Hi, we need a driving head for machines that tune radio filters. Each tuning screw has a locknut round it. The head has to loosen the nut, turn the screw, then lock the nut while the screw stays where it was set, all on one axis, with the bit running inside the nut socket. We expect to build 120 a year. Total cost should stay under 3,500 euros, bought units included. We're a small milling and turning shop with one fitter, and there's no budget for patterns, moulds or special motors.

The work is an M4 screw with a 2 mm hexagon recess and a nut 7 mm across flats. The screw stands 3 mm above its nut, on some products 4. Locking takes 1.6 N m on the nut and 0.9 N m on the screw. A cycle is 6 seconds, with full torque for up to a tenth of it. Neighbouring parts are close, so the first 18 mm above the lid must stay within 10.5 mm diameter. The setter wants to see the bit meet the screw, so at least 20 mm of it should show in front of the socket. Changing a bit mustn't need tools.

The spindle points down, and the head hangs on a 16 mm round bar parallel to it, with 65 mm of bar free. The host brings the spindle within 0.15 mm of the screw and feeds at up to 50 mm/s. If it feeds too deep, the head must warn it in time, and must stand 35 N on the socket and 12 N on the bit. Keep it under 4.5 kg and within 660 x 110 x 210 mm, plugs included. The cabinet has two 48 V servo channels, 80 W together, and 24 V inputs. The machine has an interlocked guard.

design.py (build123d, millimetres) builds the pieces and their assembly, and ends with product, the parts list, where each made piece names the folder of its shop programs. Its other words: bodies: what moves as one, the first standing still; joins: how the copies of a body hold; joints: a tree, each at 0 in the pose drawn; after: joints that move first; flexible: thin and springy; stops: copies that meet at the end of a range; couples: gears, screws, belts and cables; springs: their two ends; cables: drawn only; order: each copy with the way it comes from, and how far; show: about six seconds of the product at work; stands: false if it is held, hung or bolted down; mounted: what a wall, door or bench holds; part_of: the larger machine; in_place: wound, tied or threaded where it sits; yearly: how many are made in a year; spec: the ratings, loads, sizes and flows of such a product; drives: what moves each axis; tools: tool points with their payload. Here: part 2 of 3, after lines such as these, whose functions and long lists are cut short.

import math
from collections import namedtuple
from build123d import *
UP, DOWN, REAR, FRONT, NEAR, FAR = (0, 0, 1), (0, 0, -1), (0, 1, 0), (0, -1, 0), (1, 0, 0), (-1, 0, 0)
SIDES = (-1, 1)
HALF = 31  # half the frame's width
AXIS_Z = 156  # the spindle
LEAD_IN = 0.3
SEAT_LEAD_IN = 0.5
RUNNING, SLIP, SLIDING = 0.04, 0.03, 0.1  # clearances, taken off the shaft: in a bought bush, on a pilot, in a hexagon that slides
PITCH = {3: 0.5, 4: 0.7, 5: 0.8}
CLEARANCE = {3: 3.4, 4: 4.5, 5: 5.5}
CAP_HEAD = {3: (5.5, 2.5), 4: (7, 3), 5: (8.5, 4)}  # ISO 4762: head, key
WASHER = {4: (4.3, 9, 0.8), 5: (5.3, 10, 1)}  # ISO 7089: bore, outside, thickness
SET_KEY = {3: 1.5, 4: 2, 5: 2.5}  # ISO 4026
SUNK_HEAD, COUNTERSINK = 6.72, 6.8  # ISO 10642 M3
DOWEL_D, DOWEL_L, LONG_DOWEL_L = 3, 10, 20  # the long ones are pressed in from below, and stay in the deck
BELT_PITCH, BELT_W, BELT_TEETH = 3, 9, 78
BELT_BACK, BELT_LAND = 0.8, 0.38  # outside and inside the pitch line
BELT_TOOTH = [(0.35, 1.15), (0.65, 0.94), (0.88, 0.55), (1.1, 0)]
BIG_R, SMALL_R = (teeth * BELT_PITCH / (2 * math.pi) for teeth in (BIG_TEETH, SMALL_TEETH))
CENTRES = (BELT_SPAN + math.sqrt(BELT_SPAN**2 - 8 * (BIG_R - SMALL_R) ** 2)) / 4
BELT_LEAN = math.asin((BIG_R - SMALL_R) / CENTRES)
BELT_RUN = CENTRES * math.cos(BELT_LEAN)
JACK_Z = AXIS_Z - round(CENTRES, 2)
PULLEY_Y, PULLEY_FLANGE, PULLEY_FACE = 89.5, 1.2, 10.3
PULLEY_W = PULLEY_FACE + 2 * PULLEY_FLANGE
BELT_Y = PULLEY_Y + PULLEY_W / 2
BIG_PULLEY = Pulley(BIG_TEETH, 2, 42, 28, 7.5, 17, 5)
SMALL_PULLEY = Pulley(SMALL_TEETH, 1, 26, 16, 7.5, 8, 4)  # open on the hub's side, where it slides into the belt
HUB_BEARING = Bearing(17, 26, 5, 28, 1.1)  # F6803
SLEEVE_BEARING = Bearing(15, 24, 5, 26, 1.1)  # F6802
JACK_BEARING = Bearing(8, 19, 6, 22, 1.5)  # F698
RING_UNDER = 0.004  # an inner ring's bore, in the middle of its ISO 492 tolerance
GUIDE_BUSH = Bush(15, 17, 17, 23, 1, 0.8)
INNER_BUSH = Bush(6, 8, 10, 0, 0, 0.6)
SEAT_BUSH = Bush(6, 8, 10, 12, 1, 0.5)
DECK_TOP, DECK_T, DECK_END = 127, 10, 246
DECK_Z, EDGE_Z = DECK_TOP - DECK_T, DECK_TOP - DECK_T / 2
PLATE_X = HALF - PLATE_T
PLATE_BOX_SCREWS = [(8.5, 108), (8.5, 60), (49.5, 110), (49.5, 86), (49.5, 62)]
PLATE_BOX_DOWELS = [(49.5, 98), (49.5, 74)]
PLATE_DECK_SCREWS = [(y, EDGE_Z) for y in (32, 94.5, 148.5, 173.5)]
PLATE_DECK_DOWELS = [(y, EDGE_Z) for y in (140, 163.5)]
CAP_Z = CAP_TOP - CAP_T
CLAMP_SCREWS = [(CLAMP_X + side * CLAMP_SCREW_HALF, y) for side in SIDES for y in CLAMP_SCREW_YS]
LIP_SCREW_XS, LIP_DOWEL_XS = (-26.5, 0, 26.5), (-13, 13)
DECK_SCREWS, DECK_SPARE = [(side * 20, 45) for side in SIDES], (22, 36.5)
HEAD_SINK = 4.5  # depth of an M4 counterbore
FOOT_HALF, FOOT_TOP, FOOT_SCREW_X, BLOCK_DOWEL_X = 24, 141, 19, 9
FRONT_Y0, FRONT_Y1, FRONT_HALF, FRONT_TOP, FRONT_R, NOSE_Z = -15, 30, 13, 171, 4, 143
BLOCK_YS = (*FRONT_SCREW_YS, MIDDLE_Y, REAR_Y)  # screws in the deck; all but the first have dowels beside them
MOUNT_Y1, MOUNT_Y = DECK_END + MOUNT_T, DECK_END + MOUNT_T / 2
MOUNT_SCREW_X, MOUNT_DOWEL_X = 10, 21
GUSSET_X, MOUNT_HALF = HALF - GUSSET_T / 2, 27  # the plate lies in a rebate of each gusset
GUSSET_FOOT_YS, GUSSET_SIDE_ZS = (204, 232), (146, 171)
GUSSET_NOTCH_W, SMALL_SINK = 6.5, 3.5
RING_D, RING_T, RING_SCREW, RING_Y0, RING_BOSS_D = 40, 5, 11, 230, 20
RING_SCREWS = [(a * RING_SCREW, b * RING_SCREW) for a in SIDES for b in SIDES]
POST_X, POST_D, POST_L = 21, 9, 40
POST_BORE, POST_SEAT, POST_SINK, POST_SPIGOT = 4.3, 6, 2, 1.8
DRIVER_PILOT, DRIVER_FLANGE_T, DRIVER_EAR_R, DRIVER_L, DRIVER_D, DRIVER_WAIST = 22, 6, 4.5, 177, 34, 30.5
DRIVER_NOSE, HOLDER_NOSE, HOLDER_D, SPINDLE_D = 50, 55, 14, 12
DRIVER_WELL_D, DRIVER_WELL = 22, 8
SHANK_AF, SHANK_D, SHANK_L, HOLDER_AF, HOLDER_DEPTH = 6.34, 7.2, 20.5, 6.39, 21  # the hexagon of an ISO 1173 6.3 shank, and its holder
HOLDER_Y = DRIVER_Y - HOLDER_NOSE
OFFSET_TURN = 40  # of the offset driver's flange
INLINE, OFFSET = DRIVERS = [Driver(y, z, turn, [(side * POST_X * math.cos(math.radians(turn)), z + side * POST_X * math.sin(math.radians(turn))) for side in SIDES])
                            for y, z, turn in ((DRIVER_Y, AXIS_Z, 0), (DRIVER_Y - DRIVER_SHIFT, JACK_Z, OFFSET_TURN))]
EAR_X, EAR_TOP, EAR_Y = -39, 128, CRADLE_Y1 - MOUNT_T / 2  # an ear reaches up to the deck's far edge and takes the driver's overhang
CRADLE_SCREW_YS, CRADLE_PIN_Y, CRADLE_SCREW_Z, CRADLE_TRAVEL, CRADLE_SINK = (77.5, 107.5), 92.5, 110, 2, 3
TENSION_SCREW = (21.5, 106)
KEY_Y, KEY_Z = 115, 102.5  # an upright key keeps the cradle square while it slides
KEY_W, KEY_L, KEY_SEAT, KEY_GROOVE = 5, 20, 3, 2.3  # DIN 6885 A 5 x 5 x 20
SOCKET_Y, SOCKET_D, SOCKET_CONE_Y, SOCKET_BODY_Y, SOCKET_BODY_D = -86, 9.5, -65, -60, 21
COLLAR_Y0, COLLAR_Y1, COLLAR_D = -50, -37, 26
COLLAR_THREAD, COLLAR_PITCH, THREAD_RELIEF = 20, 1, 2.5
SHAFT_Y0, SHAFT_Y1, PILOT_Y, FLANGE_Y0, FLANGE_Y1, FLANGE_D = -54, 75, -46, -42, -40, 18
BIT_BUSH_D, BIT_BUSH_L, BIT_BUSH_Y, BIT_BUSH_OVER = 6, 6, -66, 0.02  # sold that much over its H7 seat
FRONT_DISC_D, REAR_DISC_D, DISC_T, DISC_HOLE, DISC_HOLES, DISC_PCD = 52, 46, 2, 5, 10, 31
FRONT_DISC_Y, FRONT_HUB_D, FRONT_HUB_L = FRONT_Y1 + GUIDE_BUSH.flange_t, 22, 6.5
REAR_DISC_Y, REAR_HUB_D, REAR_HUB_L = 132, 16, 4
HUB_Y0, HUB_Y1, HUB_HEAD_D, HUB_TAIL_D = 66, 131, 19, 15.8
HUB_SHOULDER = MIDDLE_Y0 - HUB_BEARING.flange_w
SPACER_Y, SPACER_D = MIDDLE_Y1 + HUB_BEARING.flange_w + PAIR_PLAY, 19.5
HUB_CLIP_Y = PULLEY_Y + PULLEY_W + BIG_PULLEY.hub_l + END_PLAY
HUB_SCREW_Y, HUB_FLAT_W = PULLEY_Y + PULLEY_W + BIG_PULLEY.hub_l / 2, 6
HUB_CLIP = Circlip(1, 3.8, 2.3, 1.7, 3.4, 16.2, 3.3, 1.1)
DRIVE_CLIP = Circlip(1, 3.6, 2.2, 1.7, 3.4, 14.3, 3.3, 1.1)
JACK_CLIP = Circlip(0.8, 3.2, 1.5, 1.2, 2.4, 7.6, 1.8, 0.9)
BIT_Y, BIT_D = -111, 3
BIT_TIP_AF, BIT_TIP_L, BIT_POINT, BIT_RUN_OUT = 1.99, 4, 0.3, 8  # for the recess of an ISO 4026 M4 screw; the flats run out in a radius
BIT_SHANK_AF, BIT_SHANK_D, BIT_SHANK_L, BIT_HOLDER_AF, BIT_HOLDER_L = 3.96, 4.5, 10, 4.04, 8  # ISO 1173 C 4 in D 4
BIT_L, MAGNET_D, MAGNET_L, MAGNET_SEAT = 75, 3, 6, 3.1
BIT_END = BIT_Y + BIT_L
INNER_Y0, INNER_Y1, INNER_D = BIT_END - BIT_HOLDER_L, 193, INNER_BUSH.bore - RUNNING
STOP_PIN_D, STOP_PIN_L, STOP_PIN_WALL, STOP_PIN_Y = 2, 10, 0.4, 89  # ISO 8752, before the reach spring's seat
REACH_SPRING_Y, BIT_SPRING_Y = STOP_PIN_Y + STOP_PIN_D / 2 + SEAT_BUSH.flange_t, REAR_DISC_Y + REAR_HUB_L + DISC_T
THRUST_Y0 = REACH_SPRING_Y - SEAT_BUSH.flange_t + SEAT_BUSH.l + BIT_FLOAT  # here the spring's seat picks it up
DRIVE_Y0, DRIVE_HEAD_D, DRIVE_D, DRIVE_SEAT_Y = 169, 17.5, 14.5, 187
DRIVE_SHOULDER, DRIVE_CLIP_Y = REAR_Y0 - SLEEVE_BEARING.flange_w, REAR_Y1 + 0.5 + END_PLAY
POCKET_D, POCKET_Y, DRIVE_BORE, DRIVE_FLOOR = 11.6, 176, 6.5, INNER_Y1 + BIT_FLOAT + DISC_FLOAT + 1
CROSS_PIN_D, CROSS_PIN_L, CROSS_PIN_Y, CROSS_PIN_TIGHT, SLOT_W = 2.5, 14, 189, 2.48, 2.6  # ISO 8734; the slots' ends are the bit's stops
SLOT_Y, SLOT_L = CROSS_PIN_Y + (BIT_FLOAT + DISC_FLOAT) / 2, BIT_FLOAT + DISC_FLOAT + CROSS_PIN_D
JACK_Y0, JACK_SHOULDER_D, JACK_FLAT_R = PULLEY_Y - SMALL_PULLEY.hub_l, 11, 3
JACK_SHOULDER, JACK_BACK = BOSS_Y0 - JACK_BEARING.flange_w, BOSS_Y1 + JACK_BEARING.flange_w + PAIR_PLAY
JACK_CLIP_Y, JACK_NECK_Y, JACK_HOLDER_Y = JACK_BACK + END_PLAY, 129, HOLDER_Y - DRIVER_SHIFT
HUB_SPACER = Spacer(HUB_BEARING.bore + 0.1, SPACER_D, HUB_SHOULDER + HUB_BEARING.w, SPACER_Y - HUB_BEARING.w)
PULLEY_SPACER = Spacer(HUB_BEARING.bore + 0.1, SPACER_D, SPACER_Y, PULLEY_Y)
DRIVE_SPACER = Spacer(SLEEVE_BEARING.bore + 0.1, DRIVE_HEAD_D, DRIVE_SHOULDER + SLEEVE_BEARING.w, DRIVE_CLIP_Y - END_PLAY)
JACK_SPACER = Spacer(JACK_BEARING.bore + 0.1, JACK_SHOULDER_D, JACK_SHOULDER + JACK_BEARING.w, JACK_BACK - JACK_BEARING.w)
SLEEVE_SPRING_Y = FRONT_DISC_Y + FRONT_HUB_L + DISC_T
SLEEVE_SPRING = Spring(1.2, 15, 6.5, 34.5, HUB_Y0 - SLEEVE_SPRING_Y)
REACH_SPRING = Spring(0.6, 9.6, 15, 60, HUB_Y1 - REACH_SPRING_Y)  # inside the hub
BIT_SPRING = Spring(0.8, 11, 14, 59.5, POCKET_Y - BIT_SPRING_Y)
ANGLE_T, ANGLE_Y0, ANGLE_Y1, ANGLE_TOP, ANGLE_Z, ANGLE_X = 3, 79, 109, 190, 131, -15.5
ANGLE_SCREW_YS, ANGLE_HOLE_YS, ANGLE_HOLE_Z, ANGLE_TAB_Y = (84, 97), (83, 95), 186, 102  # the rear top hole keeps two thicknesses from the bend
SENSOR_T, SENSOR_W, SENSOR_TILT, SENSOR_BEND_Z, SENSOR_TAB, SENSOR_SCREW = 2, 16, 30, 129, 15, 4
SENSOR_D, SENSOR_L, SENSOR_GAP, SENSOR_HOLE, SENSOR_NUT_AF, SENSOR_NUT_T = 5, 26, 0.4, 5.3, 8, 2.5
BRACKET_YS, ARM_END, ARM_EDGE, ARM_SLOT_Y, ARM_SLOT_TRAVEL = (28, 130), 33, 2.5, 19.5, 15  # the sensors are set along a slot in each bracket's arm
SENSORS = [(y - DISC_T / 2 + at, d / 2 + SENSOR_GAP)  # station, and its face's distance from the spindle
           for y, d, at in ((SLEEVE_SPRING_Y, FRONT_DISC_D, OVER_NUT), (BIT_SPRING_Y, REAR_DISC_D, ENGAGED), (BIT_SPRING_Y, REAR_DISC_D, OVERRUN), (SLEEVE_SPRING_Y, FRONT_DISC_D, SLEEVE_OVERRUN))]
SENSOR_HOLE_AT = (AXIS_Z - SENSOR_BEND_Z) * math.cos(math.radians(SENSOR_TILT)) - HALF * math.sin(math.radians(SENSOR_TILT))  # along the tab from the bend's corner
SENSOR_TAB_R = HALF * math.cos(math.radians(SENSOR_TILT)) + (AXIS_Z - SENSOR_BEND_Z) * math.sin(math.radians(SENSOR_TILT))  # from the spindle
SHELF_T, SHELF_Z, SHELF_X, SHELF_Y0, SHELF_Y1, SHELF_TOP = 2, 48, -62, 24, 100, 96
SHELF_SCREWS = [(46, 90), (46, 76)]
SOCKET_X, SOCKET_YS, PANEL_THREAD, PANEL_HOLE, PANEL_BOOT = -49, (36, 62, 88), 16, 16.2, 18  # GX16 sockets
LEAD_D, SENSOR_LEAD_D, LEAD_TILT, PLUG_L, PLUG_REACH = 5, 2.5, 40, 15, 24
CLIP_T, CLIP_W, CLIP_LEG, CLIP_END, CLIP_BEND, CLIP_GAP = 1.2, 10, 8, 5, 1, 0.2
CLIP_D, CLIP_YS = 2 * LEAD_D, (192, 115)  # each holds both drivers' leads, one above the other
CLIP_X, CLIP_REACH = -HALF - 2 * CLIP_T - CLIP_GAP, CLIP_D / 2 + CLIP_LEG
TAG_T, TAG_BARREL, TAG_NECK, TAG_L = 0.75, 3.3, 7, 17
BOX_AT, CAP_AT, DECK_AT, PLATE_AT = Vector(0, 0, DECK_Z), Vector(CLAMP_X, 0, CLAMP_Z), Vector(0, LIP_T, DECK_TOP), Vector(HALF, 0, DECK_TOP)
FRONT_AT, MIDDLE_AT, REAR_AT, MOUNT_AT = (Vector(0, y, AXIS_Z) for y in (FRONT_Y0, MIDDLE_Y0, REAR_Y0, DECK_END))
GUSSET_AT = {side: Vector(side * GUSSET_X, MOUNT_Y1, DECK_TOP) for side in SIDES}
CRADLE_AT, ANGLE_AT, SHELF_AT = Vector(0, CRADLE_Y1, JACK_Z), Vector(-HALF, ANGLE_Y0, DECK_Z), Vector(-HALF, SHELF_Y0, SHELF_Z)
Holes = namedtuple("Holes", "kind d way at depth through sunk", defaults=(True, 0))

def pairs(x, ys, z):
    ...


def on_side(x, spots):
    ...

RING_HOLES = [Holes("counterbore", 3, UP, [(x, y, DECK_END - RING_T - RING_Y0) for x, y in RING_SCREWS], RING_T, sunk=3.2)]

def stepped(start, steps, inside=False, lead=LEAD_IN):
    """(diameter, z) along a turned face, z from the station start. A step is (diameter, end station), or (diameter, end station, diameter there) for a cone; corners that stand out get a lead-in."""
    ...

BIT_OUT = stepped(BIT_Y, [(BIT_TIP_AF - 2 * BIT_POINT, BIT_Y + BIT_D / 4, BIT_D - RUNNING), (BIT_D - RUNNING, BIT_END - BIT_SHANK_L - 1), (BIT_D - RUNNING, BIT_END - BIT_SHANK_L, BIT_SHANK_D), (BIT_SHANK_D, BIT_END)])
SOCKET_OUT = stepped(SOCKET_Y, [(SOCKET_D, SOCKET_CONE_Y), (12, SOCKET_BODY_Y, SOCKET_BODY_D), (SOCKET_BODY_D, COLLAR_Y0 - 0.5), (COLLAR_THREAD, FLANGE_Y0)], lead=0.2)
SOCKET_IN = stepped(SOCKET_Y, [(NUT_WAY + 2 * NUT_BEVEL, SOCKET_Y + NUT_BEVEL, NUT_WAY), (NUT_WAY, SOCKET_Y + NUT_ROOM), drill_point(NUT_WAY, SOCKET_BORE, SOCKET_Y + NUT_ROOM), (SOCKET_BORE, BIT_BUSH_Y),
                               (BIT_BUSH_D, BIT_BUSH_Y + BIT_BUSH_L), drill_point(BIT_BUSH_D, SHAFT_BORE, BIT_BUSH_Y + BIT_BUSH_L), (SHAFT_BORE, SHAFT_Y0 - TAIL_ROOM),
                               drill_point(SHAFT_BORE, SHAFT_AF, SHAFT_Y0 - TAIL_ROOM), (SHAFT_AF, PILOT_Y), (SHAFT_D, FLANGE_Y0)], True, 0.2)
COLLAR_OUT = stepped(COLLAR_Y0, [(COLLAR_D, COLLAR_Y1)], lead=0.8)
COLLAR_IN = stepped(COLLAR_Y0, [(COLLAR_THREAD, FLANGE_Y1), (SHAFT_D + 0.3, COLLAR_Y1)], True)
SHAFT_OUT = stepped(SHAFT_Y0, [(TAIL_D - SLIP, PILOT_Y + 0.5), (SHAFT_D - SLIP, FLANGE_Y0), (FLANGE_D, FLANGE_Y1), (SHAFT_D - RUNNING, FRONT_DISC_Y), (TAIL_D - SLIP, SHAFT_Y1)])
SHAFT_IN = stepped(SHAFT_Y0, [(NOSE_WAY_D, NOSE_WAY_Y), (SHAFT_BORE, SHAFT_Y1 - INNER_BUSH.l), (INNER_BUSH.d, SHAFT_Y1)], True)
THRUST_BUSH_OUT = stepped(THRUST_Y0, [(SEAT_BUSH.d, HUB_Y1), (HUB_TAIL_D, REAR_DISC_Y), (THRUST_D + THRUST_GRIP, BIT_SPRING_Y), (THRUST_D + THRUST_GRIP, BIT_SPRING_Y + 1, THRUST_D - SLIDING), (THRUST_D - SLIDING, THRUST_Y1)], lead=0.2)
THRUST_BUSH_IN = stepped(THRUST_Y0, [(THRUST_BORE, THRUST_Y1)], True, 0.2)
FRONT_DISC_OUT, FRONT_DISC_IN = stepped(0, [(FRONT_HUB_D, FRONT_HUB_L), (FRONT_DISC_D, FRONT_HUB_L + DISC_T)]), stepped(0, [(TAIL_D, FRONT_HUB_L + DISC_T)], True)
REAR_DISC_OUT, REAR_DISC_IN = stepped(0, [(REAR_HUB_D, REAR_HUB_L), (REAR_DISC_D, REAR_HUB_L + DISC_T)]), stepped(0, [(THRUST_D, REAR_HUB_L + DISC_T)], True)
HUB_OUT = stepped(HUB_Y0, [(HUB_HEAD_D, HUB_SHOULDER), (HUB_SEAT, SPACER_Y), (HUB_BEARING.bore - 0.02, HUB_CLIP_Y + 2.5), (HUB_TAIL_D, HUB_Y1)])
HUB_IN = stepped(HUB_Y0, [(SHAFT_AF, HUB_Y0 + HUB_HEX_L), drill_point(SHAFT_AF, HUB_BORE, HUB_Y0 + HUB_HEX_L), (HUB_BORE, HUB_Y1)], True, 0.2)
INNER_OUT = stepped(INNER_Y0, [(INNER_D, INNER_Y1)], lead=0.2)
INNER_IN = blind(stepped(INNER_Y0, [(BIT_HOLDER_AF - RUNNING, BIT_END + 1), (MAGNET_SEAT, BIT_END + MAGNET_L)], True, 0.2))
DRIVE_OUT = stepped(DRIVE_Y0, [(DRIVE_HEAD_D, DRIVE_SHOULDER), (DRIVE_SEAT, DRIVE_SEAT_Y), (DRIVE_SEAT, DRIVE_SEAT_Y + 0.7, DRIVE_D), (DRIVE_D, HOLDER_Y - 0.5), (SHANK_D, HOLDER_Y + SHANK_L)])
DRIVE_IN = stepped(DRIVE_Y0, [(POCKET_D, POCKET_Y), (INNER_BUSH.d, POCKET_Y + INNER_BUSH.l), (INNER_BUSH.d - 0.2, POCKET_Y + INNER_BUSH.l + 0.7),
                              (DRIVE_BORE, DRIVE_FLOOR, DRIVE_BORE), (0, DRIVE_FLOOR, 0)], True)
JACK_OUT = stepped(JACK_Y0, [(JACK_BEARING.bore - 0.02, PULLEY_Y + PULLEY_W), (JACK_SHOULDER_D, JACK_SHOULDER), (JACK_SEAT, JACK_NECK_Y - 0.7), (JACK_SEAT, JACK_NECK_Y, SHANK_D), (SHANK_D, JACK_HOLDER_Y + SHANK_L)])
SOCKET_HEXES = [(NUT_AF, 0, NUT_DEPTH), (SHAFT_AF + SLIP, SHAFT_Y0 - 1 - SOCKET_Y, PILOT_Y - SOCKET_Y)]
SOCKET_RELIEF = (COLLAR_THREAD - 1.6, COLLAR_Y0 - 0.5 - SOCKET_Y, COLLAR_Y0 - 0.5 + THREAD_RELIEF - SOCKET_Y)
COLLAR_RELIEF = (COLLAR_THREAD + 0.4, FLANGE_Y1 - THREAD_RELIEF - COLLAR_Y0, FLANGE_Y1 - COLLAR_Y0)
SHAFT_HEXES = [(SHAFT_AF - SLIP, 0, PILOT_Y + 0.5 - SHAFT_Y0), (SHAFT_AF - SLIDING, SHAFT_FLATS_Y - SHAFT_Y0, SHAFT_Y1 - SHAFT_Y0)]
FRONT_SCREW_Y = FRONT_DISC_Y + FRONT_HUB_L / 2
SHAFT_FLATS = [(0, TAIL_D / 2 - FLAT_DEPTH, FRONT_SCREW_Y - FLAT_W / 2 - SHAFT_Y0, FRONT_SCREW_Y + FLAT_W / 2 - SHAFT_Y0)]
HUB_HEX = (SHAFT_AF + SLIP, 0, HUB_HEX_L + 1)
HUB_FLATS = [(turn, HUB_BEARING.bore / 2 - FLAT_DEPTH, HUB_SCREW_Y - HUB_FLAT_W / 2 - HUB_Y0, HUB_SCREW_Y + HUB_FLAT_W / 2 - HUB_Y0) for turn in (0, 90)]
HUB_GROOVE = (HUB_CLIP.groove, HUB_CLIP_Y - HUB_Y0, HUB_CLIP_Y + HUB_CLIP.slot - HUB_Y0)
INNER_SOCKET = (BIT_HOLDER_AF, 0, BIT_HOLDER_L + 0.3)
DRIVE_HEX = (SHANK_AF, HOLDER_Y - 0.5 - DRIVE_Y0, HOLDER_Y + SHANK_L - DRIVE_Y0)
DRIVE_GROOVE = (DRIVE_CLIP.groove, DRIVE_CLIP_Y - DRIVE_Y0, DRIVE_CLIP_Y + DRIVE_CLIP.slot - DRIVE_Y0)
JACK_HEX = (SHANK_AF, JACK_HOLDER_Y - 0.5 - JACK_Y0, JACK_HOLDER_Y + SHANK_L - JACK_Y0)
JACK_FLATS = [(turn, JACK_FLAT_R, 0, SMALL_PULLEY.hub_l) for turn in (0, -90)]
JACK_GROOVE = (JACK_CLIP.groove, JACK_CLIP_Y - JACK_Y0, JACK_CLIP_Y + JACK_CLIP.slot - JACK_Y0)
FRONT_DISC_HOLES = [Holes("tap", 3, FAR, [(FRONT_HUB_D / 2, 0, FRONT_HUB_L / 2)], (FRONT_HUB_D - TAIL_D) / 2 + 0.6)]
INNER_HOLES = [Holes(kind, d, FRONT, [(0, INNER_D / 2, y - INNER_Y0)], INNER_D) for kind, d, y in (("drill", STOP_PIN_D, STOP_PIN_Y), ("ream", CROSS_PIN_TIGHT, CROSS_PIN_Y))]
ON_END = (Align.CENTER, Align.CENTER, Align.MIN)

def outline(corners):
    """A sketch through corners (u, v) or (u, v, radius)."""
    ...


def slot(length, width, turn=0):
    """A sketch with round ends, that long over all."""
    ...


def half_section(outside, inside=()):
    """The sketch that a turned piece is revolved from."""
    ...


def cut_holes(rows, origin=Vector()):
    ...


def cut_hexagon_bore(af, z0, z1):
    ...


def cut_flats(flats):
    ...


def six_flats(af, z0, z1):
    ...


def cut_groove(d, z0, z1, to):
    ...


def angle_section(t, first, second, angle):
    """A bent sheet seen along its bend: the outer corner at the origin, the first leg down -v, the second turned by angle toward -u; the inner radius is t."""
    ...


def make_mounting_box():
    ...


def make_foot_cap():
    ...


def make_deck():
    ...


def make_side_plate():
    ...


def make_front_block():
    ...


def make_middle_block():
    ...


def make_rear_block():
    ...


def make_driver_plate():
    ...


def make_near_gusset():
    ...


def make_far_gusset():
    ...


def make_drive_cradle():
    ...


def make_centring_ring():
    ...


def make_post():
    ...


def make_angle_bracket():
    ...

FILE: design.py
def make_sensor_bracket():
    a = math.radians(SENSOR_TILT)
    tab = Plane((0, 0, 0), x_dir=(-math.sin(a), 0, math.cos(a)), z_dir=(-math.cos(a), 0, -math.sin(a)))
    with BuildPart() as bracket:
        extrude(Plane.XZ * angle_section(SENSOR_T, SENSOR_BEND_Z - DECK_Z, SENSOR_TAB, SENSOR_TILT), SENSOR_W / 2, both=True)
        with BuildSketch(tab):  # the arm
            add(outline([(ARM_EDGE, 0), (SENSOR_TAB, 0), (SENSOR_TAB, ARM_END, 2), (ARM_EDGE, ARM_END, 2)]))
            with Locations((SENSOR_HOLE_AT, ARM_SLOT_Y)):
                SlotCenterToCenter(ARM_SLOT_TRAVEL, SENSOR_HOLE, rotation=90, mode=Mode.SUBTRACT)
        extrude(amount=SENSOR_T)
        cut_holes([Holes("drill", CLEARANCE[3], FAR, [(0, side * SENSOR_SCREW, EDGE_Z - SENSOR_BEND_Z) for side in SIDES], SENSOR_T)])
    return bracket.part


def make_socket_bracket():
    with BuildPart() as bracket:
        corner = Plane((0, 0, 0), x_dir=NEAR, z_dir=REAR)
        extrude(corner * angle_section(SHELF_T, SHELF_TOP - SHELF_Z, -HALF - SHELF_X, 90), SHELF_Y1 - SHELF_Y0, dir=REAR)
        fillet(bracket.edges().filter_by(Axis.X).group_by(Axis.Z)[-1] + bracket.edges().filter_by(Axis.Z).group_by(Axis.X)[0], 3)
        cut_holes([Holes("drill", CLEARANCE[4], FAR, on_side(-HALF, SHELF_SCREWS), SHELF_T),
                   Holes("drill", PANEL_HOLE, UP, [(SOCKET_X, y, SHELF_Z) for y in SOCKET_YS], SHELF_T)], SHELF_AT)
    return bracket.part


# The spindle; each piece's z is the head's y


def make_nut_socket():
    with BuildPart() as socket:
        revolve(half_section(SOCKET_OUT, SOCKET_IN), Axis.Z)
        cut_groove(*SOCKET_RELIEF, SOCKET_BODY_D)
        for bore in SOCKET_HEXES:
            cut_hexagon_bore(*bore)
    return socket.part


def make_collar():
    with BuildPart() as collar:
        revolve(half_section(COLLAR_OUT, COLLAR_IN), Axis.Z)
        cut_groove(*COLLAR_RELIEF, FLANGE_D)
    return collar.part


def make_outer_shaft():
    with BuildPart() as shaft:
        revolve(half_section(SHAFT_OUT, SHAFT_IN), Axis.Z)
        for flats in SHAFT_HEXES:
            cut_flats(six_flats(*flats))
        cut_flats(SHAFT_FLATS)
    return shaft.part


def make_inner_shaft():
    with BuildPart() as shaft:
        revolve(half_section(INNER_OUT, INNER_IN), Axis.Z)
        cut_hexagon_bore(*INNER_SOCKET)
        cut_holes(INNER_HOLES)
    return shaft.part


def make_thrust_bush():
    with BuildPart() as bush:
        revolve(half_section(THRUST_BUSH_OUT, THRUST_BUSH_IN), Axis.Z)
    return bush.part


def disc(outside, inside, holes=()):
    with BuildPart() as flag:
        revolve(half_section(outside, inside), Axis.Z)
        with BuildSketch(Plane.XY.offset(outside[-1][1])):
            with PolarLocations(DISC_PCD / 2, DISC_HOLES):
                Circle(DISC_HOLE / 2)
        extrude(amount=-DISC_T, mode=Mode.SUBTRACT)
        cut_holes(holes)
    return flag.part


def make_front_disc():
    return disc(FRONT_DISC_OUT, FRONT_DISC_IN, FRONT_DISC_HOLES)


def make_rear_disc():
    return disc(REAR_DISC_OUT, REAR_DISC_IN)


def make_pulley_hub():
    with BuildPart() as hub:
        revolve(half_section(HUB_OUT, HUB_IN), Axis.Z)
        cut_groove(*HUB_GROOVE, HUB_HEAD_D)
        cut_hexagon_bore(*HUB_HEX)
        cut_flats(HUB_FLATS)
    return hub.part


def spacer_walls(size):
    return [[(d, 0), (d, round(size.y1 - size.y0, 3))] for d in (size.d, size.bore)]


def spacer(size):
    with BuildPart() as ring:
        revolve(half_section(*spacer_walls(size)), Axis.Z)
    return ring.part


def make_pulley_spacer():
    return spacer(PULLEY_SPACER)


def make_hub_spacer():
    return spacer(HUB_SPACER)


def make_drive_spacer():
    return spacer(DRIVE_SPACER)


def make_jackshaft_spacer():
    return spacer(JACK_SPACER)


def drive_slot(y=0):
    return Plane((0, y, SLOT_Y - DRIVE_Y0), x_dir=UP, z_dir=REAR) * slot(SLOT_L, SLOT_W)


def make_drive_sleeve():
    with BuildPart() as sleeve:
        revolve(half_section(DRIVE_OUT, DRIVE_IN), Axis.Z)
        cut_groove(*DRIVE_GROOVE, DRIVE_HEAD_D)
        cut_flats(six_flats(*DRIVE_HEX))
        extrude(drive_slot(), DRIVE_D, both=True, mode=Mode.SUBTRACT)
    return sleeve.part


def make_jackshaft():
    with BuildPart() as shaft:
        revolve(half_section(JACK_OUT), Axis.Z)
        cut_groove(*JACK_GROOVE, JACK_SHOULDER_D)
        cut_flats(six_flats(*JACK_HEX) + JACK_FLATS)
    return shaft.part


def coil(spring):
    with BuildPart() as tube:
        with BuildSketch():
            Circle(spring.outer / 2)
            Circle(spring.outer / 2 - spring.wire, mode=Mode.SUBTRACT)
        extrude(amount=spring.fitted)
    return tube.part


def make_sleeve_spring():
    return coil(SLEEVE_SPRING)


def make_reach_spring():
    return coil(REACH_SPRING)


def make_bit_spring():
    return coil(BIT_SPRING)


# Bought units


def make_bit():
    r = BIT_TIP_AF / 2
    with BuildPart() as bit:
        revolve(half_section(BIT_OUT), Axis.Z)
        for turn in range(30, 360, 60):
            with BuildSketch(Plane.XZ.rotated((0, 0, turn))):
                Rectangle(r + BIT_RUN_OUT, BIT_TIP_L, align=Align.MIN)
                Rectangle(r, BIT_TIP_L, align=Align.MIN, mode=Mode.SUBTRACT)
                with Locations((r + BIT_RUN_OUT, BIT_TIP_L)):
                    Circle(BIT_RUN_OUT)
            extrude(amount=BIT_D, both=True, mode=Mode.SUBTRACT)
        cut_flats(six_flats(BIT_SHANK_AF, BIT_L - BIT_SHANK_L - 1, BIT_L))
    return bit.part


def make_driver_case():
    """Its flange's front face lies on z = 0."""
    r, waist, neck, nose, pilot_r = DRIVER_D / 2, DRIVER_WAIST / 2, 15, 14, (DRIVER_PILOT - SLIP) / 2
    skin = [(SPINDLE_D / 2 + 0.05, -DRIVER_NOSE), (pilot_r - 1, -DRIVER_NOSE), (pilot_r, 1 - DRIVER_NOSE), (pilot_r, -39), (nose, -36, 2), (nose, 0), (neck, 0), (neck, 9), (neck + 1, 9, 0.5), (neck + 1, 20, 0.5),
            (neck, 20), (neck, 21.5), (r, 21.5, 1.5), (r, 48, 30), (waist, 60, 30), (waist, 118, 20), (r, 127, 20), (r, DRIVER_L, 3),
            (DRIVER_WELL_D / 2, DRIVER_L), (DRIVER_WELL_D / 2, DRIVER_L - DRIVER_WELL), (0, DRIVER_L - DRIVER_WELL), (0, -30), (SPINDLE_D / 2 + 0.05, -30)]
    with BuildPart() as case:
        revolve(Plane.XZ * outline(skin), Axis.Z)
        with BuildSketch():  # two-hole flange
            add(outline([(-POST_X - DRIVER_EAR_R, -4.5, 3), (0, -16, 14), (POST_X + DRIVER_EAR_R, -4.5, 3), (POST_X + DRIVER_EAR_R, 4.5, 3), (0, 16, 14), (-POST_X - DRIVER_EAR_R, 4.5, 3)]))
            with Locations(*[(side * POST_X, 0) for side in SIDES]):
                Circle(CLEARANCE[4] / 2, mode=Mode.SUBTRACT)
        extrude(amount=DRIVER_FLANGE_T)
        with BuildSketch(Plane.XY.offset(66)):  # flutes of the grip
            with PolarLocations(waist + 0.8, 16, start_angle=11):
                Circle(1.2)
        extrude(amount=46, mode=Mode.SUBTRACT)
        with BuildSketch(Plane.XY.offset(DRIVER_L - DRIVER_WELL)):  # keyed receptacle
            Circle(5)
            with Locations((0, 5)):
                Rectangle(1.5, 2, mode=Mode.SUBTRACT)
        extrude(amount=-6, mode=Mode.SUBTRACT)
    return case.part


def make_driver_output():
    with BuildPart() as output:
        revolve(half_section(stepped(0, [(HOLDER_D, HOLDER_NOSE - DRIVER_NOSE - 0.1), (SPINDLE_D, HOLDER_NOSE - 30)], lead=SEAT_LEAD_IN)), Axis.Z)
        cut_hexagon_bore(HOLDER_AF, 0, HOLDER_DEPTH)
    return output.part


def make_driver_plug(outlet):
    """Its outlet is set at that angle to the driver's flange."""
    with BuildPart() as plug:
        revolve(half_section(stepped(0, [(14, PLUG_L)], lead=1)), Axis.Z)
        with BuildSketch():
            Circle(5)
            with Locations((0, 5)):
                Rectangle(1.5, 2, mode=Mode.SUBTRACT)
        extrude(amount=-6)
        with BuildSketch(Plane((0, 0, PLUG_L - 3.5), z_dir=(math.cos(math.radians(outlet)), -math.sin(math.radians(outlet)), 0))):
            Circle(3.2)
        extrude(amount=PLUG_REACH)
    return plug.part


def make_panel_socket(pins):
    """Its flange lies on z = 0; the plug comes from +z."""
    with BuildPart() as socket:
        revolve(half_section([(8, -PANEL_BOOT), (PANEL_THREAD, -7.5), (PANEL_THREAD, -2.5), (19, -2.5), (19, 0), (PANEL_THREAD, 0), (PANEL_THREAD, 11), (PANEL_THREAD - 1, 11.5)]), Axis.Z)
        with BuildSketch(Plane.XY.offset(1)):
            Circle(6.6)
            with Locations((0, 6.6)):
                Rectangle(2.2, 1.2)
            with PolarLocations(3.8, pins):
                Circle(0.5, mode=Mode.SUBTRACT)
        extrude(amount=11, mode=Mode.SUBTRACT)
    return socket.part


def make_nut(d, af, t):
    with BuildPart() as nut:
        with BuildSketch():
            RegularPolygon(af / 2, 6, major_radius=False)
            Circle(d / 2, mode=Mode.SUBTRACT)
        extrude(amount=t)
    return nut.part


def make_sensor():
    with BuildPart() as sensor:
        revolve(half_section(stepped(0, [(SENSOR_D, SENSOR_L - 2), (3.6, SENSOR_L)])), Axis.Z)
    return sensor.part


def make_cable_clip():
    r, b = (CLIP_D + CLIP_T) / 2, CLIP_BEND + CLIP_T / 2
    eye, leg, end = r + CLIP_T / 2, 1.5 * CLIP_T + CLIP_GAP, CLIP_REACH + CLIP_END
    fall = math.asin((eye - leg - b) / (r + b))
    with BuildPart() as band:
        with BuildLine(Plane.XZ) as path:
            Line((end, CLIP_T / 2), (0, CLIP_T / 2))
            CenterArc((0, eye), r, -90, -270 - math.degrees(fall))
            CenterArc(((r + b) * math.cos(fall), leg + b), b, 180 - math.degrees(fall), 90 + math.degrees(fall))
            Line(((r + b) * math.cos(fall), leg), (end, leg))
        with BuildSketch(Plane((end, 0, CLIP_T / 2), x_dir=REAR, z_dir=FAR)):
            Rectangle(CLIP_W, CLIP_T)
        sweep(path=path.line)
        with Locations((CLIP_REACH, 0)):
            Cylinder(2.2, CLIP_W, mode=Mode.SUBTRACT)
    return band.part


def make_earth_tag():
    with BuildPart() as tag:
        with BuildSketch():
            Circle(4)
            Rectangle(TAG_NECK + 1, 2.8, align=(Align.MIN, Align.CENTER))
            Circle(2.15, mode=Mode.SUBTRACT)
        extrude(amount=TAG_T)
        with BuildSketch(Plane((TAG_NECK, 0, TAG_BARREL / 2), z_dir=NEAR)):  # the barrel in its sleeve
            Circle(TAG_BARREL / 2 + 0.5)
        extrude(amount=TAG_L - TAG_NECK)
    return tag.part


def make_inner_ring(size):
    with BuildPart() as ring:
        revolve(half_section(stepped(0, [(size.bore + 0.32 * (size.d - size.bore), size.w)], lead=0.1), stepped(0, [(size.bore - RING_UNDER, size.w)], True, 0.2)), Axis.Z)
    return ring.part


def make_outer_ring(size):
    """With its shields; the flange lies on z = 0."""
    race, shield = size.d - 0.32 * (size.d - size.bore), size.bore + 0.32 * (size.d - size.bore) + 0.1
    with BuildPart() as ring:
        revolve(half_section(stepped(0, [(size.flange_d, size.flange_w), (size.d, size.w)], lead=0.2), [(race, 0), (race, 0.3), (shield, 0.3), (shield, size.w - 0.3), (race, size.w - 0.3), (race, size.w)]), Axis.Z)
    return ring.part


def make_bit_bush():
    with BuildPart() as bush:
        revolve(half_section(stepped(0, [(BIT_BUSH_D + BIT_BUSH_OVER, BIT_BUSH_L)], lead=0.2), stepped(0, [(BIT_D, BIT_BUSH_L)], True, 0.2)), Axis.Z)
    return bush.part


def make_flanged_bush(size):
    """The flange's underside lies on z = 0, the body below it."""
    with BuildPart() as bush:
        with Locations((0, 0, size.flange_t - size.l)):
            Cylinder(size.d / 2, size.l, align=ON_END)
        chamfer(bush.edges().filter_by(GeomType.CIRCLE).sort_by(Axis.Z)[0], size.lead, size.lead * math.tan(math.radians(30)), reference=bush.faces().filter_by(GeomType.CYLINDER)[0])
        Cylinder(size.flange_d / 2, size.flange_t, align=ON_END)
        Cylinder(size.bore / 2, 3 * size.l, mode=Mode.SUBTRACT)
        rims = bush.edges().filter_by(GeomType.CIRCLE).group_by(Axis.Z)[-1].sort_by(SortBy.RADIUS)
        chamfer(rims[0], 0.3 * size.flange_t)
        fillet(rims[-1], 0.2 * size.flange_t)
    return bush.part


def make_wrapped_bush(size):
    with BuildPart() as bush:
        Cylinder(size.d / 2, size.l, align=ON_END)
        chamfer(bush.edges().filter_by(GeomType.CIRCLE), size.lead, size.lead * math.tan(math.radians(20)), reference=bush.faces().filter_by(GeomType.CYLINDER)[0])
        Cylinder(size.bore / 2, size.l, align=ON_END, mode=Mode.SUBTRACT)
        chamfer(bush.edges().filter_by(GeomType.CIRCLE).group_by(SortBy.RADIUS)[0], 0.2)
        Box(0.16, size.d, size.l, align=(Align.CENTER, Align.MAX, Align.MIN), mode=Mode.SUBTRACT)  # the joint
    return bush.part


def make_pulley(size, phase):
    """The first flange lies on z = 0, the hub above the teeth; phase turns the first groove from +x."""
    tip = size.teeth * BELT_PITCH / (2 * math.pi) - BELT_LAND
    groove = outline([(0.3, 1.15), (-1.28, 0.92, 0.85), (-1.28, -0.92, 0.85), (0.3, -1.15)])
    with BuildPart() as pulley:
        with BuildSketch(Plane.XY.offset(PULLEY_FLANGE)):
            Circle(tip)
            with PolarLocations(tip, size.teeth, start_angle=phase):
                add(groove, mode=Mode.SUBTRACT)
        extrude(amount=PULLEY_FACE)
        with Locations(*[(0, 0, k * (PULLEY_FLANGE + PULLEY_FACE)) for k in range(size.flanges)]):
            Cylinder(size.flange_d / 2, PULLEY_FLANGE, align=ON_END)
        with Locations((0, 0, PULLEY_W - PULLEY_FLANGE)):
            Cylinder(size.hub_d / 2, PULLEY_FLANGE + size.hub_l, align=ON_END)
        Cylinder(size.bore / 2, PULLEY_W + size.hub_l, align=ON_END, mode=Mode.SUBTRACT)
        with Locations(*[Plane((0, 0, PULLEY_W + size.hub_l / 2), z_dir=way) for way in (NEAR, REAR)]):
            Cylinder(size.screw / 2, size.hub_d, align=ON_END, mode=Mode.SUBTRACT)
    return pulley.part

def on_belt(s, h):
    """The point s along the loop and h outside its pitch line; the big pulley is at the origin, the small one on +x."""
    a, wrap = BELT_LEAN, SMALL_R * (math.pi - 2 * BELT_LEAN)
    if s < BELT_RUN:
        return (BIG_R + h) * math.sin(a) + s * math.cos(a), (BIG_R + h) * math.cos(a) - s * math.sin(a)
    if s < BELT_RUN + wrap:
        t = math.pi / 2 - a - (s - BELT_RUN) / SMALL_R
        return CENTRES + (SMALL_R + h) * math.cos(t), (SMALL_R + h) * math.sin(t)
    s -= BELT_RUN + wrap
    if s < BELT_RUN:
        return CENTRES + (SMALL_R + h) * math.sin(a) - s * math.cos(a), -(SMALL_R + h) * math.cos(a) - s * math.sin(a)
    t = a - math.pi / 2 - (s - BELT_RUN) / BIG_R
    return (BIG_R + h) * math.cos(t), (BIG_R + h) * math.sin(t)


def make_belt():
    half = [(u, -BELT_LAND - depth) for u, depth in BELT_TOOTH]
    teeth = [on_belt((k + 0.5) * BELT_PITCH + u, h) for k in range(BELT_TEETH) for u, h in [(-u, h) for u, h in half[::-1]] + half]
    a, b = on_belt(0, BELT_BACK), on_belt(BELT_RUN, BELT_BACK)
    with BuildPart() as belt:
        with BuildLine() as back:
            Line(a, b)
            ThreePointArc(b, (CENTRES + SMALL_R + BELT_BACK, 0), (b[0], -b[1]))
            Line((b[0], -b[1]), (a[0], -a[1]))
            ThreePointArc((a[0], -a[1]), (-BIG_R - BELT_BACK, 0), a)
        extrude(Face(back.wire(), [Wire.make_polygon([(x, y, 0) for x, y in teeth])]), BELT_W, dir=UP)
    return belt.part


def make_circlip(size):
    inner, eye = size.groove / 2, (size.gap + size.lug_w) / 2
    with BuildPart() as ring:
        with BuildSketch():
            with Locations((0, 0.2 * size.back)):
                Circle(inner + 0.8 * size.back)
            with Locations(*[(side * eye, -0.6 * inner) for side in SIDES]):
                Rectangle(size.lug_w, inner + size.lug, align=(Align.CENTER, Align.MAX))
            Circle(inner + size.lug, mode=Mode.INTERSECT)
            Circle(inner, mode=Mode.SUBTRACT)
            Rectangle(size.gap, inner + 2 * size.lug, align=(Align.CENTER, Align.MAX), mode=Mode.SUBTRACT)
            with Locations(*[(side * eye, -math.sqrt((inner + size.lug - size.hole) ** 2 - eye**2)) for side in SIDES]):
                Circle(size.hole / 2, mode=Mode.SUBTRACT)
        extrude(amount=size.t)
    return ring.part


def make_cap_screw(d, length):
    head, key = CAP_HEAD[d]
    with BuildPart() as screw:
        revolve(half_section([(0.78 * d, -length), (d, 0.12 * d - length), (d, 0), (head, 0), (head, 0.9 * d), (head - 0.2 * d, d)]), Axis.Z)
        cut_hexagon_bore(key, 0.45 * d, d)
    return screw.part


def make_sunk_screw(length):
    with BuildPart() as screw:
        revolve(half_section([(2.4, -length), (3, 0.3 - length), (3, (3 - SUNK_HEAD) / 2), (SUNK_HEAD, 0)]), Axis.Z)
        cut_hexagon_bore(2, -1.3, 0)
    return screw.part


def make_set_screw(d, length):
    with BuildPart() as screw:
        revolve(half_section([(0.78 * d, -length), (d, 0.12 * d - length), (d, 0)]), Axis.Z)
        cut_hexagon_bore(SET_KEY[d], -0.39 * length, 0)
    return screw.part


def make_pin(d, length, lead=LEAD_IN):
    with BuildPart() as pin:
        revolve(half_section(stepped(0, [(d, length)], lead=lead)), Axis.Z)
    return pin.part


def make_stop_pin():
    with BuildPart() as pin:
        revolve(half_section(stepped(0, [(STOP_PIN_D, STOP_PIN_L)], lead=0.2), [(STOP_PIN_D - 2 * STOP_PIN_WALL, z) for z in (0, STOP_PIN_L)]), Axis.Z)
        Box(0.24, STOP_PIN_D, STOP_PIN_L, align=(Align.CENTER, Align.MAX, Align.MIN), mode=Mode.SUBTRACT)
    return pin.part


def make_key():
    with BuildPart() as key:
        with BuildSketch():
            SlotOverall(KEY_L, KEY_W)
        extrude(amount=KEY_W)
        chamfer(key.faces().filter_by(Axis.Z).edges(), LEAD_IN)
    return key.part


def make_washer(d):
    bore, outside, t = WASHER[d]
    with BuildPart() as washer:
        revolve(half_section([(outside, 0), (outside, t)], [(bore, 0), (bore, t)]), Axis.Z)
    return washer.part


# Places


def on_axis(y, z=AXIS_Z, x=0, back=False):
    """A turned piece at the station y, its z along the spindle (or against it) and its x toward the far side."""
    return Plane((x, y, z), x_dir=FAR, z_dir=FRONT if back else REAR).location


def facing(at, way):
    return Plane(at, z_dir=way).location


def on_flat(y, z, r, length, turn=0):
    """A set screw whose point bears on a flat r from the axis."""
    return on_axis(y, z) * Rot(0, 0, turn) * Pos(r + length, 0, 0) * Rot(0, 90, 0)


def through_shaft(y, length):
    """An upright pin, centred on the spindle."""
    return Plane((0, y, AXIS_Z - length / 2), x_dir=NEAR, z_dir=UP).location


def at_sensor(y, r):
    a = math.radians(SENSOR_TILT)
    return Plane((-r * math.cos(a), y, AXIS_Z - r * math.sin(a)), x_dir=REAR, z_dir=(-math.cos(a), 0, -math.sin(a))).location


def clip_at(y):
    return Plane((-HALF, y, EDGE_Z - CLIP_REACH), x_dir=UP, z_dir=FAR).location


def toward_lead(r, y, z):
    """A point r from a driver's axis, on the side where its lead leaves."""
    return [-r * math.cos(math.radians(LEAD_TILT)), y, z - r * math.sin(math.radians(LEAD_TILT))]


BIG_PHASE = math.degrees(BELT_PITCH / 2 / BIG_R - BELT_LEAN)
SMALL_PHASE = math.degrees(BELT_LEAN + (BELT_PITCH / 2 - BELT_RUN) % BELT_PITCH / SMALL_R)
SUNK = (COUNTERSINK - SUNK_HEAD) / 2

if __name__ == "__main__":
    hub_rings, sleeve_rings, jack_rings = ((make_inner_ring(size), make_outer_ring(size)) for size in (HUB_BEARING, SLEEVE_BEARING, JACK_BEARING))
    hub_seats = [on_axis(HUB_SHOULDER), on_axis(SPACER_Y, back=True)]
    jack_seats = [on_axis(JACK_SHOULDER, JACK_Z), on_axis(JACK_BACK, JACK_Z, back=True)]
    guide_bush, inner_bush, post, sensor_bracket = make_flanged_bush(GUIDE_BUSH), make_wrapped_bush(INNER_BUSH), make_post(), make_sensor_bracket()
    case, output, sensor, clip = make_driver_case(), make_driver_output(), make_sensor(), make_cable_clip()
    panel_nut, sensor_nut = make_nut(PANEL_THREAD, 18, 2), make_nut(SENSOR_D, SENSOR_NUT_AF, SENSOR_NUT_T)
    cap = {size: make_cap_screw(*size) for size in [(3, 6), (3, 8), (3, 12), (4, 8), (4, 10), (4, 12), (4, 14), (4, 16), (4, 55), (5, 16), (5, 20)]}
    grub = {size: make_set_screw(*size) for size in [(3, 5), (4, 5), (5, 6), (5, 12)]}
    dowel, long_dowel = make_pin(DOWEL_D, DOWEL_L), make_pin(DOWEL_D, LONG_DOWEL_L)
    sunk, washer, small_washer = make_sunk_screw(10), make_washer(5), make_washer(4)
    assembly = Compound(children=[
        Location(BOX_AT) * make_mounting_box(),  # Mounting box-1
        Location(CAP_AT) * make_foot_cap(),  # Foot cap-1
        Location(DECK_AT) * make_deck(),  # Deck-1
        Location(PLATE_AT) * make_side_plate(),  # Side plate-1
        Location(FRONT_AT) * make_front_block(),  # Front block-1
        Location(MIDDLE_AT) * make_middle_block(),  # Middle block-1
        Location(REAR_AT) * make_rear_block(),  # Rear block-1
        Location(MOUNT_AT) * make_driver_plate(),  # Driver plate-1
        Location(GUSSET_AT[1]) * make_near_gusset(),  # Near gusset-1
        Location(GUSSET_AT[-1]) * make_far_gusset(),  # Far gusset-1
        Location(CRADLE_AT) * make_drive_cradle(),  # Drive cradle-1
        on_axis(RING_Y0) * make_centring_ring(),  # Centring ring-1
        *[on_axis(driver.y - POST_L - POST_SPIGOT, z, x) * post for driver in DRIVERS for x, z in driver.posts],  # Post
        Location(ANGLE_AT) * make_angle_bracket(),  # Angle bracket-1
        *[Location((-HALF, y, SENSOR_BEND_Z)) * sensor_bracket for y in BRACKET_YS],  # Sensor bracket
        Location(SHELF_AT) * make_socket_bracket(),  # Socket bracket-1
        on_axis(BIT_Y) * make_bit(),  # Bit-1
        on_axis(SOCKET_Y) * make_nut_socket(),  # Nut socket-1
        on_axis(COLLAR_Y0) * make_collar(),  # Collar-1
        on_axis(SHAFT_Y0) * make_outer_shaft(),  # Outer shaft-1
        on_axis(INNER_Y0) * make_inner_shaft(),  # Inner shaft-1
        on_axis(BIT_END) * make_pin(MAGNET_D, MAGNET_L, 0.15),  # Bit magnet-1
        through_shaft(STOP_PIN_Y, STOP_PIN_L) * make_stop_pin(),  # Stop pin-1
        through_shaft(CROSS_PIN_Y, CROSS_PIN_L) * make_pin(CROSS_PIN_D, CROSS_PIN_L, 0.2),  # Cross pin-1
        on_axis(FRONT_Y0, back=True) * guide_bush,  # Guide bush-1
        on_axis(FRONT_Y1) * guide_bush,  # Guide bush-2
        *[on_axis(y) * inner_bush for y in (SHAFT_Y1 - INNER_BUSH.l, POCKET_Y)],  # Inner bush
        on_axis(REACH_SPRING_Y, back=True) * make_flanged_bush(SEAT_BUSH),  # Spring seat-1
        on_axis(THRUST_Y0) * make_thrust_bush(),  # Thrust bush-1
        on_axis(BIT_BUSH_Y) * make_bit_bush(),  # Bit bush-1
        on_axis(FRONT_DISC_Y) * make_front_disc(),  # Front disc-1
        on_axis(REAR_DISC_Y) * make_rear_disc(),  # Rear disc-1
        on_axis(SLEEVE_SPRING_Y) * make_sleeve_spring(),  # Sleeve spring-1
        on_axis(REACH_SPRING_Y) * make_reach_spring(),  # Reach spring-1
        on_axis(BIT_SPRING_Y) * make_bit_spring(),  # Bit spring-1
        on_axis(HUB_Y0) * make_pulley_hub(),  # Pulley hub-1
        on_axis(HUB_SPACER.y0) * make_hub_spacer(),  # Hub spacer-1
        on_axis(PULLEY_SPACER.y0) * make_pulley_spacer(),  # Pulley spacer-1
        on_axis(DRIVE_Y0) * make_drive_sleeve(),  # Drive sleeve-1
        on_axis(DRIVE_SPACER.y0) * make_drive_spacer(),  # Drive spacer-1
        on_axis(JACK_Y0, JACK_Z) * make_jackshaft(),  # Jackshaft-1
        on_axis(JACK_SPACER.y0, JACK_Z) * make_jackshaft_spacer(),  # Jackshaft spacer-1
        Plane((PLATE_X - KEY_SEAT, KEY_Y, KEY_Z), x_dir=UP, z_dir=NEAR).location * make_key(),  # Cradle key-1
        on_axis(PULLEY_Y) * make_pulley(BIG_PULLEY, BIG_PHASE),  # Driven pulley-1
        on_axis(PULLEY_Y + PULLEY_W, JACK_Z, back=True) * make_pulley(SMALL_PULLEY, SMALL_PHASE),  # Driving pulley-1
        on_axis(BELT_Y - BELT_W / 2) * Rot(0, 0, -90) * make_belt(),  # Belt-1
        *[seat * hub_rings[0] for seat in hub_seats],  # Hub bearing inner ring
        *[seat * hub_rings[1] for seat in hub_seats],  # Hub bearing outer ring
        on_axis(DRIVE_SHOULDER) * sleeve_rings[0],  # Drive bearing inner ring-1
        on_axis(DRIVE_SHOULDER) * sleeve_rings[1],  # Drive bearing outer ring-1
        *[seat * jack_rings[0] for seat in jack_seats],  # Jackshaft bearing inner ring
        *[seat * jack_rings[1] for seat in jack_seats],  # Jackshaft bearing outer ring
        on_axis(HUB_CLIP_Y) * make_circlip(HUB_CLIP),  # Hub circlip-1
        on_axis(DRIVE_CLIP_Y) * make_circlip(DRIVE_CLIP),  # Drive circlip-1
        on_axis(JACK_CLIP_Y, JACK_Z) * make_circlip(JACK_CLIP),  # Jackshaft circlip-1
        on_axis(INLINE.y) * case,  # Driver case-1
        on_axis(HOLDER_Y) * output,  # Driver output-1
        on_axis(OFFSET.y, JACK_Z) * Rot(0, 0, -OFFSET_TURN) * case,  # Offset driver case-1
        on_axis(JACK_HOLDER_Y, JACK_Z) * output,  # Offset driver output-1
        on_axis(INLINE.y + DRIVER_L - DRIVER_WELL) * make_driver_plug(LEAD_TILT),  # Inline plug-1
        on_axis(OFFSET.y + DRIVER_L - DRIVER_WELL, JACK_Z) * Rot(0, 0, -OFFSET_TURN) * make_driver_plug(LEAD_TILT - OFFSET_TURN),  # Offset plug-1
        *[at_sensor(y, r) * sensor for y, r in SENSORS],  # Float sensor
        *[at_sensor(y, r) * sensor_nut for y, _ in SENSORS for r in (SENSOR_TAB_R - SENSOR_NUT_T, SENSOR_TAB_R + SENSOR_T)],  # Sensor nut
        facing((SOCKET_X, SOCKET_YS[1], SHELF_Z + SHELF_T), DOWN) * make_panel_socket(8),  # Driver socket-1
        facing((SOCKET_X, SOCKET_YS[2], SHELF_Z + SHELF_T), DOWN) * make_panel_socket(9),  # Offset driver socket-1
        facing((SOCKET_X, SOCKET_YS[0], SHELF_Z + SHELF_T), DOWN) * make_panel_socket(6),  # Sensor socket-1
        *[facing((SOCKET_X, y, SHELF_Z), DOWN) * panel_nut for y in (*SOCKET_YS[1:], SOCKET_YS[0])],  # Panel nut
        *[clip_at(y) * clip for y in CLIP_YS],  # Cable clip
        Plane((-HALF - SHELF_T, *SHELF_SCREWS[0]), x_dir=UP, z_dir=FAR).location * make_earth_tag(),  # Earth tag-1
        *[facing((x, SUNK, EDGE_Z), FRONT) * sunk for x in LIP_SCREW_XS],  # Lip screw
        *[facing((x, y, DECK_TOP - HEAD_SINK), UP) * cap[4, 12] for x, y in DECK_SCREWS],  # Deck screw
        *[facing((HALF - SUNK, y, z), NEAR) * sunk for y, z in PLATE_BOX_SCREWS + PLATE_DECK_SCREWS],  # Plate screw
        *[facing(at, UP) * cap[4, 16] for at in pairs(FOOT_SCREW_X, BLOCK_YS, FOOT_TOP - HEAD_SINK)],  # Block screw
        *[facing(at, REAR) * cap[4, 14] for at in pairs(MOUNT_SCREW_X, [MOUNT_Y1 - HEAD_SINK], EDGE_Z)],  # Driver plate screw
        *[facing((side * (HALF - SUNK), MOUNT_Y, z), (side, 0, 0)) * sunk for side in SIDES for z in GUSSET_SIDE_ZS],  # Gusset side screw
        *[facing(at, DOWN) * cap[3, 12] for at in pairs(GUSSET_X, GUSSET_FOOT_YS, DECK_Z + SMALL_SINK)],  # Gusset foot screw
        *[facing((x, DECK_END - RING_T + RING_HOLES[0].sunk, AXIS_Z + z), FRONT) * cap[3, 8] for x, z in RING_SCREWS],  # Ring screw
        *[facing((x, driver.y + DRIVER_FLANGE_T, z), REAR) * cap[4, 55] for driver in DRIVERS for x, z in driver.posts],  # Driver screw
        *[facing((HALF - CRADLE_SINK, y, CRADLE_SCREW_Z), NEAR) * cap[3, 8] for y in CRADLE_SCREW_YS],  # Cradle screw
        facing((EAR_X, EAR_Y, EDGE_Z), FAR) * washer,  # Ear washer-1
        facing((EAR_X - WASHER[5][2], EAR_Y, EDGE_Z), FAR) * cap[5, 16],  # Ear screw-1
        facing((*TENSION_SCREW, DECK_TOP), UP) * grub[5, 12],  # Tension screw-1
        *[facing((x, y, CAP_Z), DOWN) * washer for x, y in CLAMP_SCREWS],  # Clamp washer
        *[facing((x, y, CAP_Z - WASHER[5][2]), DOWN) * cap[5, 20] for x, y in CLAMP_SCREWS],  # Clamp screw
        *[facing((-HALF - SENSOR_T, y + side * SENSOR_SCREW, EDGE_Z), FAR) * cap[3, 6] for y in BRACKET_YS for side in SIDES],  # Sensor bracket screw
        *[facing((-HALF - ANGLE_T, y, EDGE_Z), FAR) * cap[3, 8] for y in ANGLE_SCREW_YS],  # Angle bracket screw
        *[facing((-HALF - SHELF_T - tag, y, z), FAR) * cap[4, 10] for (y, z), tag in zip(SHELF_SCREWS, (TAG_T, 0))],  # Socket bracket screw
        *[facing((CLIP_X, y, EDGE_Z), FAR) * small_washer for y in CLIP_YS],  # Clip washer
        *[facing((CLIP_X - WASHER[4][2], y, EDGE_Z), FAR) * cap[4, 8] for y in CLIP_YS],  # Clip screw
        on_flat(FRONT_SCREW_Y, AXIS_Z, SHAFT_FLATS[0][1], 5) * grub[3, 5],  # Disc set screw-1
        *[on_flat(HUB_SCREW_Y, AXIS_Z, r, 6, turn) * grub[5, 6] for turn, r, *_ in HUB_FLATS],  # Hub set screw
        *[on_flat(JACK_Y0 + SMALL_PULLEY.hub_l / 2, JACK_Z, r, 5, turn) * grub[4, 5] for turn, r, *_ in JACK_FLATS],  # Jackshaft set screw
        *[facing((x, 0, EDGE_Z), REAR) * dowel for x in LIP_DOWEL_XS],  # Lip dowel
        *[facing((HALF, y, z), FAR) * dowel for y, z in PLATE_BOX_DOWELS + PLATE_DECK_DOWELS + [(CRADLE_PIN_Y, CRADLE_SCREW_Z)]],  # Plate dowel
        *[facing(at, UP) * dowel for at in pairs(BLOCK_DOWEL_X, BLOCK_YS[1:2], DECK_TOP - DOWEL_L / 2)],  # Block dowel
        *[facing(at, DOWN) * long_dowel for at in pairs(BLOCK_DOWEL_X, BLOCK_YS[2:], DECK_TOP + DOWEL_L / 2)],  # Long dowel
        *[facing(at, REAR) * dowel for at in pairs(MOUNT_DOWEL_X, [DECK_END - DOWEL_L / 2], EDGE_Z)],  # Driver plate dowel
    ])


def copies(name, *numbers):
    return [f"{name}-{n}" for n in numbers]


def every(name, count):
    return copies(name, *range(1, count + 1))


def made(name, material, finish, **more):
    return {name: {"folder": name.lower().replace(" ", "_"), "material": material, "finish": finish, **more}}


def put(names, way, travel):
    return {"put": [names] if isinstance(names, str) else names, "from": list(way), "travel": travel}


def rings(name, n):
    return [f"{name} bearing inner ring-{n}", f"{name} bearing outer ring-{n}"]


def bearing(name, code, size, grams):
    sold = {"bought": f"flanged ball bearing {code}-ZZ {size.bore} x {size.d} x {size.w}", "material": "bearing steel 100Cr6", "finish": "steel"}
    return {f"{name} bearing inner ring": {**sold, "grams": round(0.35 * grams, 1)}, f"{name} bearing outer ring": {**sold, "grams": round(0.65 * grams, 1)}}


def pulley(size, order, grams):
    z = PULLEY_W + size.hub_l / 2
    return {"bought": f"timing pulley HTD 3M, {size.teeth} teeth, 9 mm belt, {order}", "material": "aluminium 6061", "finish": "aluminium", "grams": grams,
            "threads": [{"male": False, "d": size.screw, "pitch": PITCH[size.screw], "from": [x * size.bore / 2, y * size.bore / 2, z], "to": [x * size.hub_d / 2, y * size.hub_d / 2, z]} for x, y in ((1, 0), (0, 1))]}


def thread(male, d, pitch, z0, z1):
    return [{"male": male, "d": d, "pitch": pitch, "from": [0, 0, z0], "to": [0, 0, z1]}]


def black(size):
    return {"bought": size, "finish": "blackened steel"}


def bright(size):
    return {"bought": size, "finish": "stainless steel"}


def spindle(y, z=AXIS_Z):
    return [0, y, z]


def socket_top(k):
    return ["frame", [SOCKET_X, SOCKET_YS[k], SHELF_Z + SHELF_T + PANEL_BOOT], DOWN]


def along_deck(tier):
    """A driver's lead through the rear clip, round the cradle's ear and through the front clip."""
    eye, z = -HALF - CLIP_T - CLIP_D / 2, EDGE_Z - CLIP_LEG - (tier + 0.5) * LEAD_D
    return [["frame", [x, y - side * CLIP_W / 2, z], FRONT] for x, y in ((eye, CLIP_YS[0]), (EAR_X - LEAD_D, EAR_Y), (eye, CLIP_YS[1])) for side in SIDES]


def from_plug(driver):
    y, z = driver.y + DRIVER_L - DRIVER_WELL + PLUG_L - 3.5, driver.z
    return [["frame", toward_lead(PLUG_REACH, y, z), toward_lead(1, 0, 0)], ["frame", toward_lead(PLUG_REACH + 22, y - 24, z), FRONT]]


def from_sensor(k):
    tail = at_sensor(SENSORS[k][0], SENSORS[k][1] + SENSOR_L)
    return ["frame", list(tail.position), list(tail.z_axis.direction)]


def screwdriver(name, ratio, rpm, peak):
    sold = f"servo screwdriver 48 V 40 W, planetary gear {ratio}:1, angle encoder, {rpm} rpm, {peak} N m peak, 6.35 hexagon holder"
    return {f"{name} case": {"bought": sold, "material": "aluminium", "finish": "black paint", "grams": 680}, f"{name} output": {"bought": sold, "material": "steel", "finish": "blackened steel", "grams": 20}}


def plastic_bush(size, grams):
    return {"bought": f"flanged plain bush {size.bore} x {size.d} x {size.l}, flange {size.flange_d}, plastic", "material": "filled pa6 with solid lubricant", "finish": "dark grey plastic", "grams": grams}


def panel_socket(pins):
    return {"bought": f"GX aviation connector, 16 mm panel socket with boot, {pins} pins, 125 V, 5 A", "material": "zinc alloy", "finish": "nickel", "grams": 13, "threads": thread(True, PANEL_THREAD, 1, 0, 11.5)}


def sensor_group(n, numbers):
    out = from_sensor(0)[2]
    return {"group": f"sensor {n}", "steps": [{"put": [f"Sensor bracket-{n}"]}, put(copies("Float sensor", *numbers), out, 25),
                                              put([f"Sensor nut-{2 * k - 1}" for k in numbers], [-v for v in out], 20), put([f"Sensor nut-{2 * k}" for k in numbers], out, 20)]}


ALUMINIUM, ALLOY, CARBON, STAINLESS, SHEET = "aluminium 6061-T6", "alloy steel 42CrMo4", "steel C45", "stainless steel 303", "stainless steel 304"

product = {
    "name": "Coaxial screw-and-locknut driving head",
    "yearly": 120,
    "part_of": "automatic screw-tuning machine",
    "stands": False,
    "mounted": ["Mounting box-1", "Foot cap-1"],
    "pieces": {
        **{name: entry for piece in ("Mounting box", "Foot cap", "Deck", "Side plate", "Front block", "Middle block", "Rear block", "Driver plate", "Near gusset", "Far gusset", "Drive cradle", "Post")
           for name, entry in made(piece, ALUMINIUM, "aluminium").items()},
        **made("Centring ring", ALUMINIUM, "black anodised"),
        **made("Angle bracket", "mild steel S235", "#55555a paint"),
        **made("Sensor bracket", SHEET, "stainless steel"),
        **made("Socket bracket", SHEET, "stainless steel"),
        **made("Nut socket", ALLOY, "steel", threads=thread(True, COLLAR_THREAD, COLLAR_PITCH, SOCKET_RELIEF[2], FLANGE_Y0 - SOCKET_Y)),
        **made("Collar", ALLOY, "blackened steel", threads=thread(False, COLLAR_THREAD, COLLAR_PITCH, 0, COLLAR_RELIEF[1])),
        **made("Outer shaft", ALLOY, "steel"),
        **made("Inner shaft", ALLOY, "steel"),
        **made("Thrust bush", "acetal (POM)", "black plastic"),
        **made("Front disc", CARBON, "nickel"),
        **made("Rear disc", CARBON, "nickel"),
        **made("Sleeve spring", "spring steel", "blackened steel"),
        **made("Reach spring", "spring steel", "blackened steel"),
        **made("Bit spring", "spring steel", "blackened steel"),
        **made("Pulley hub", ALLOY, "steel"),
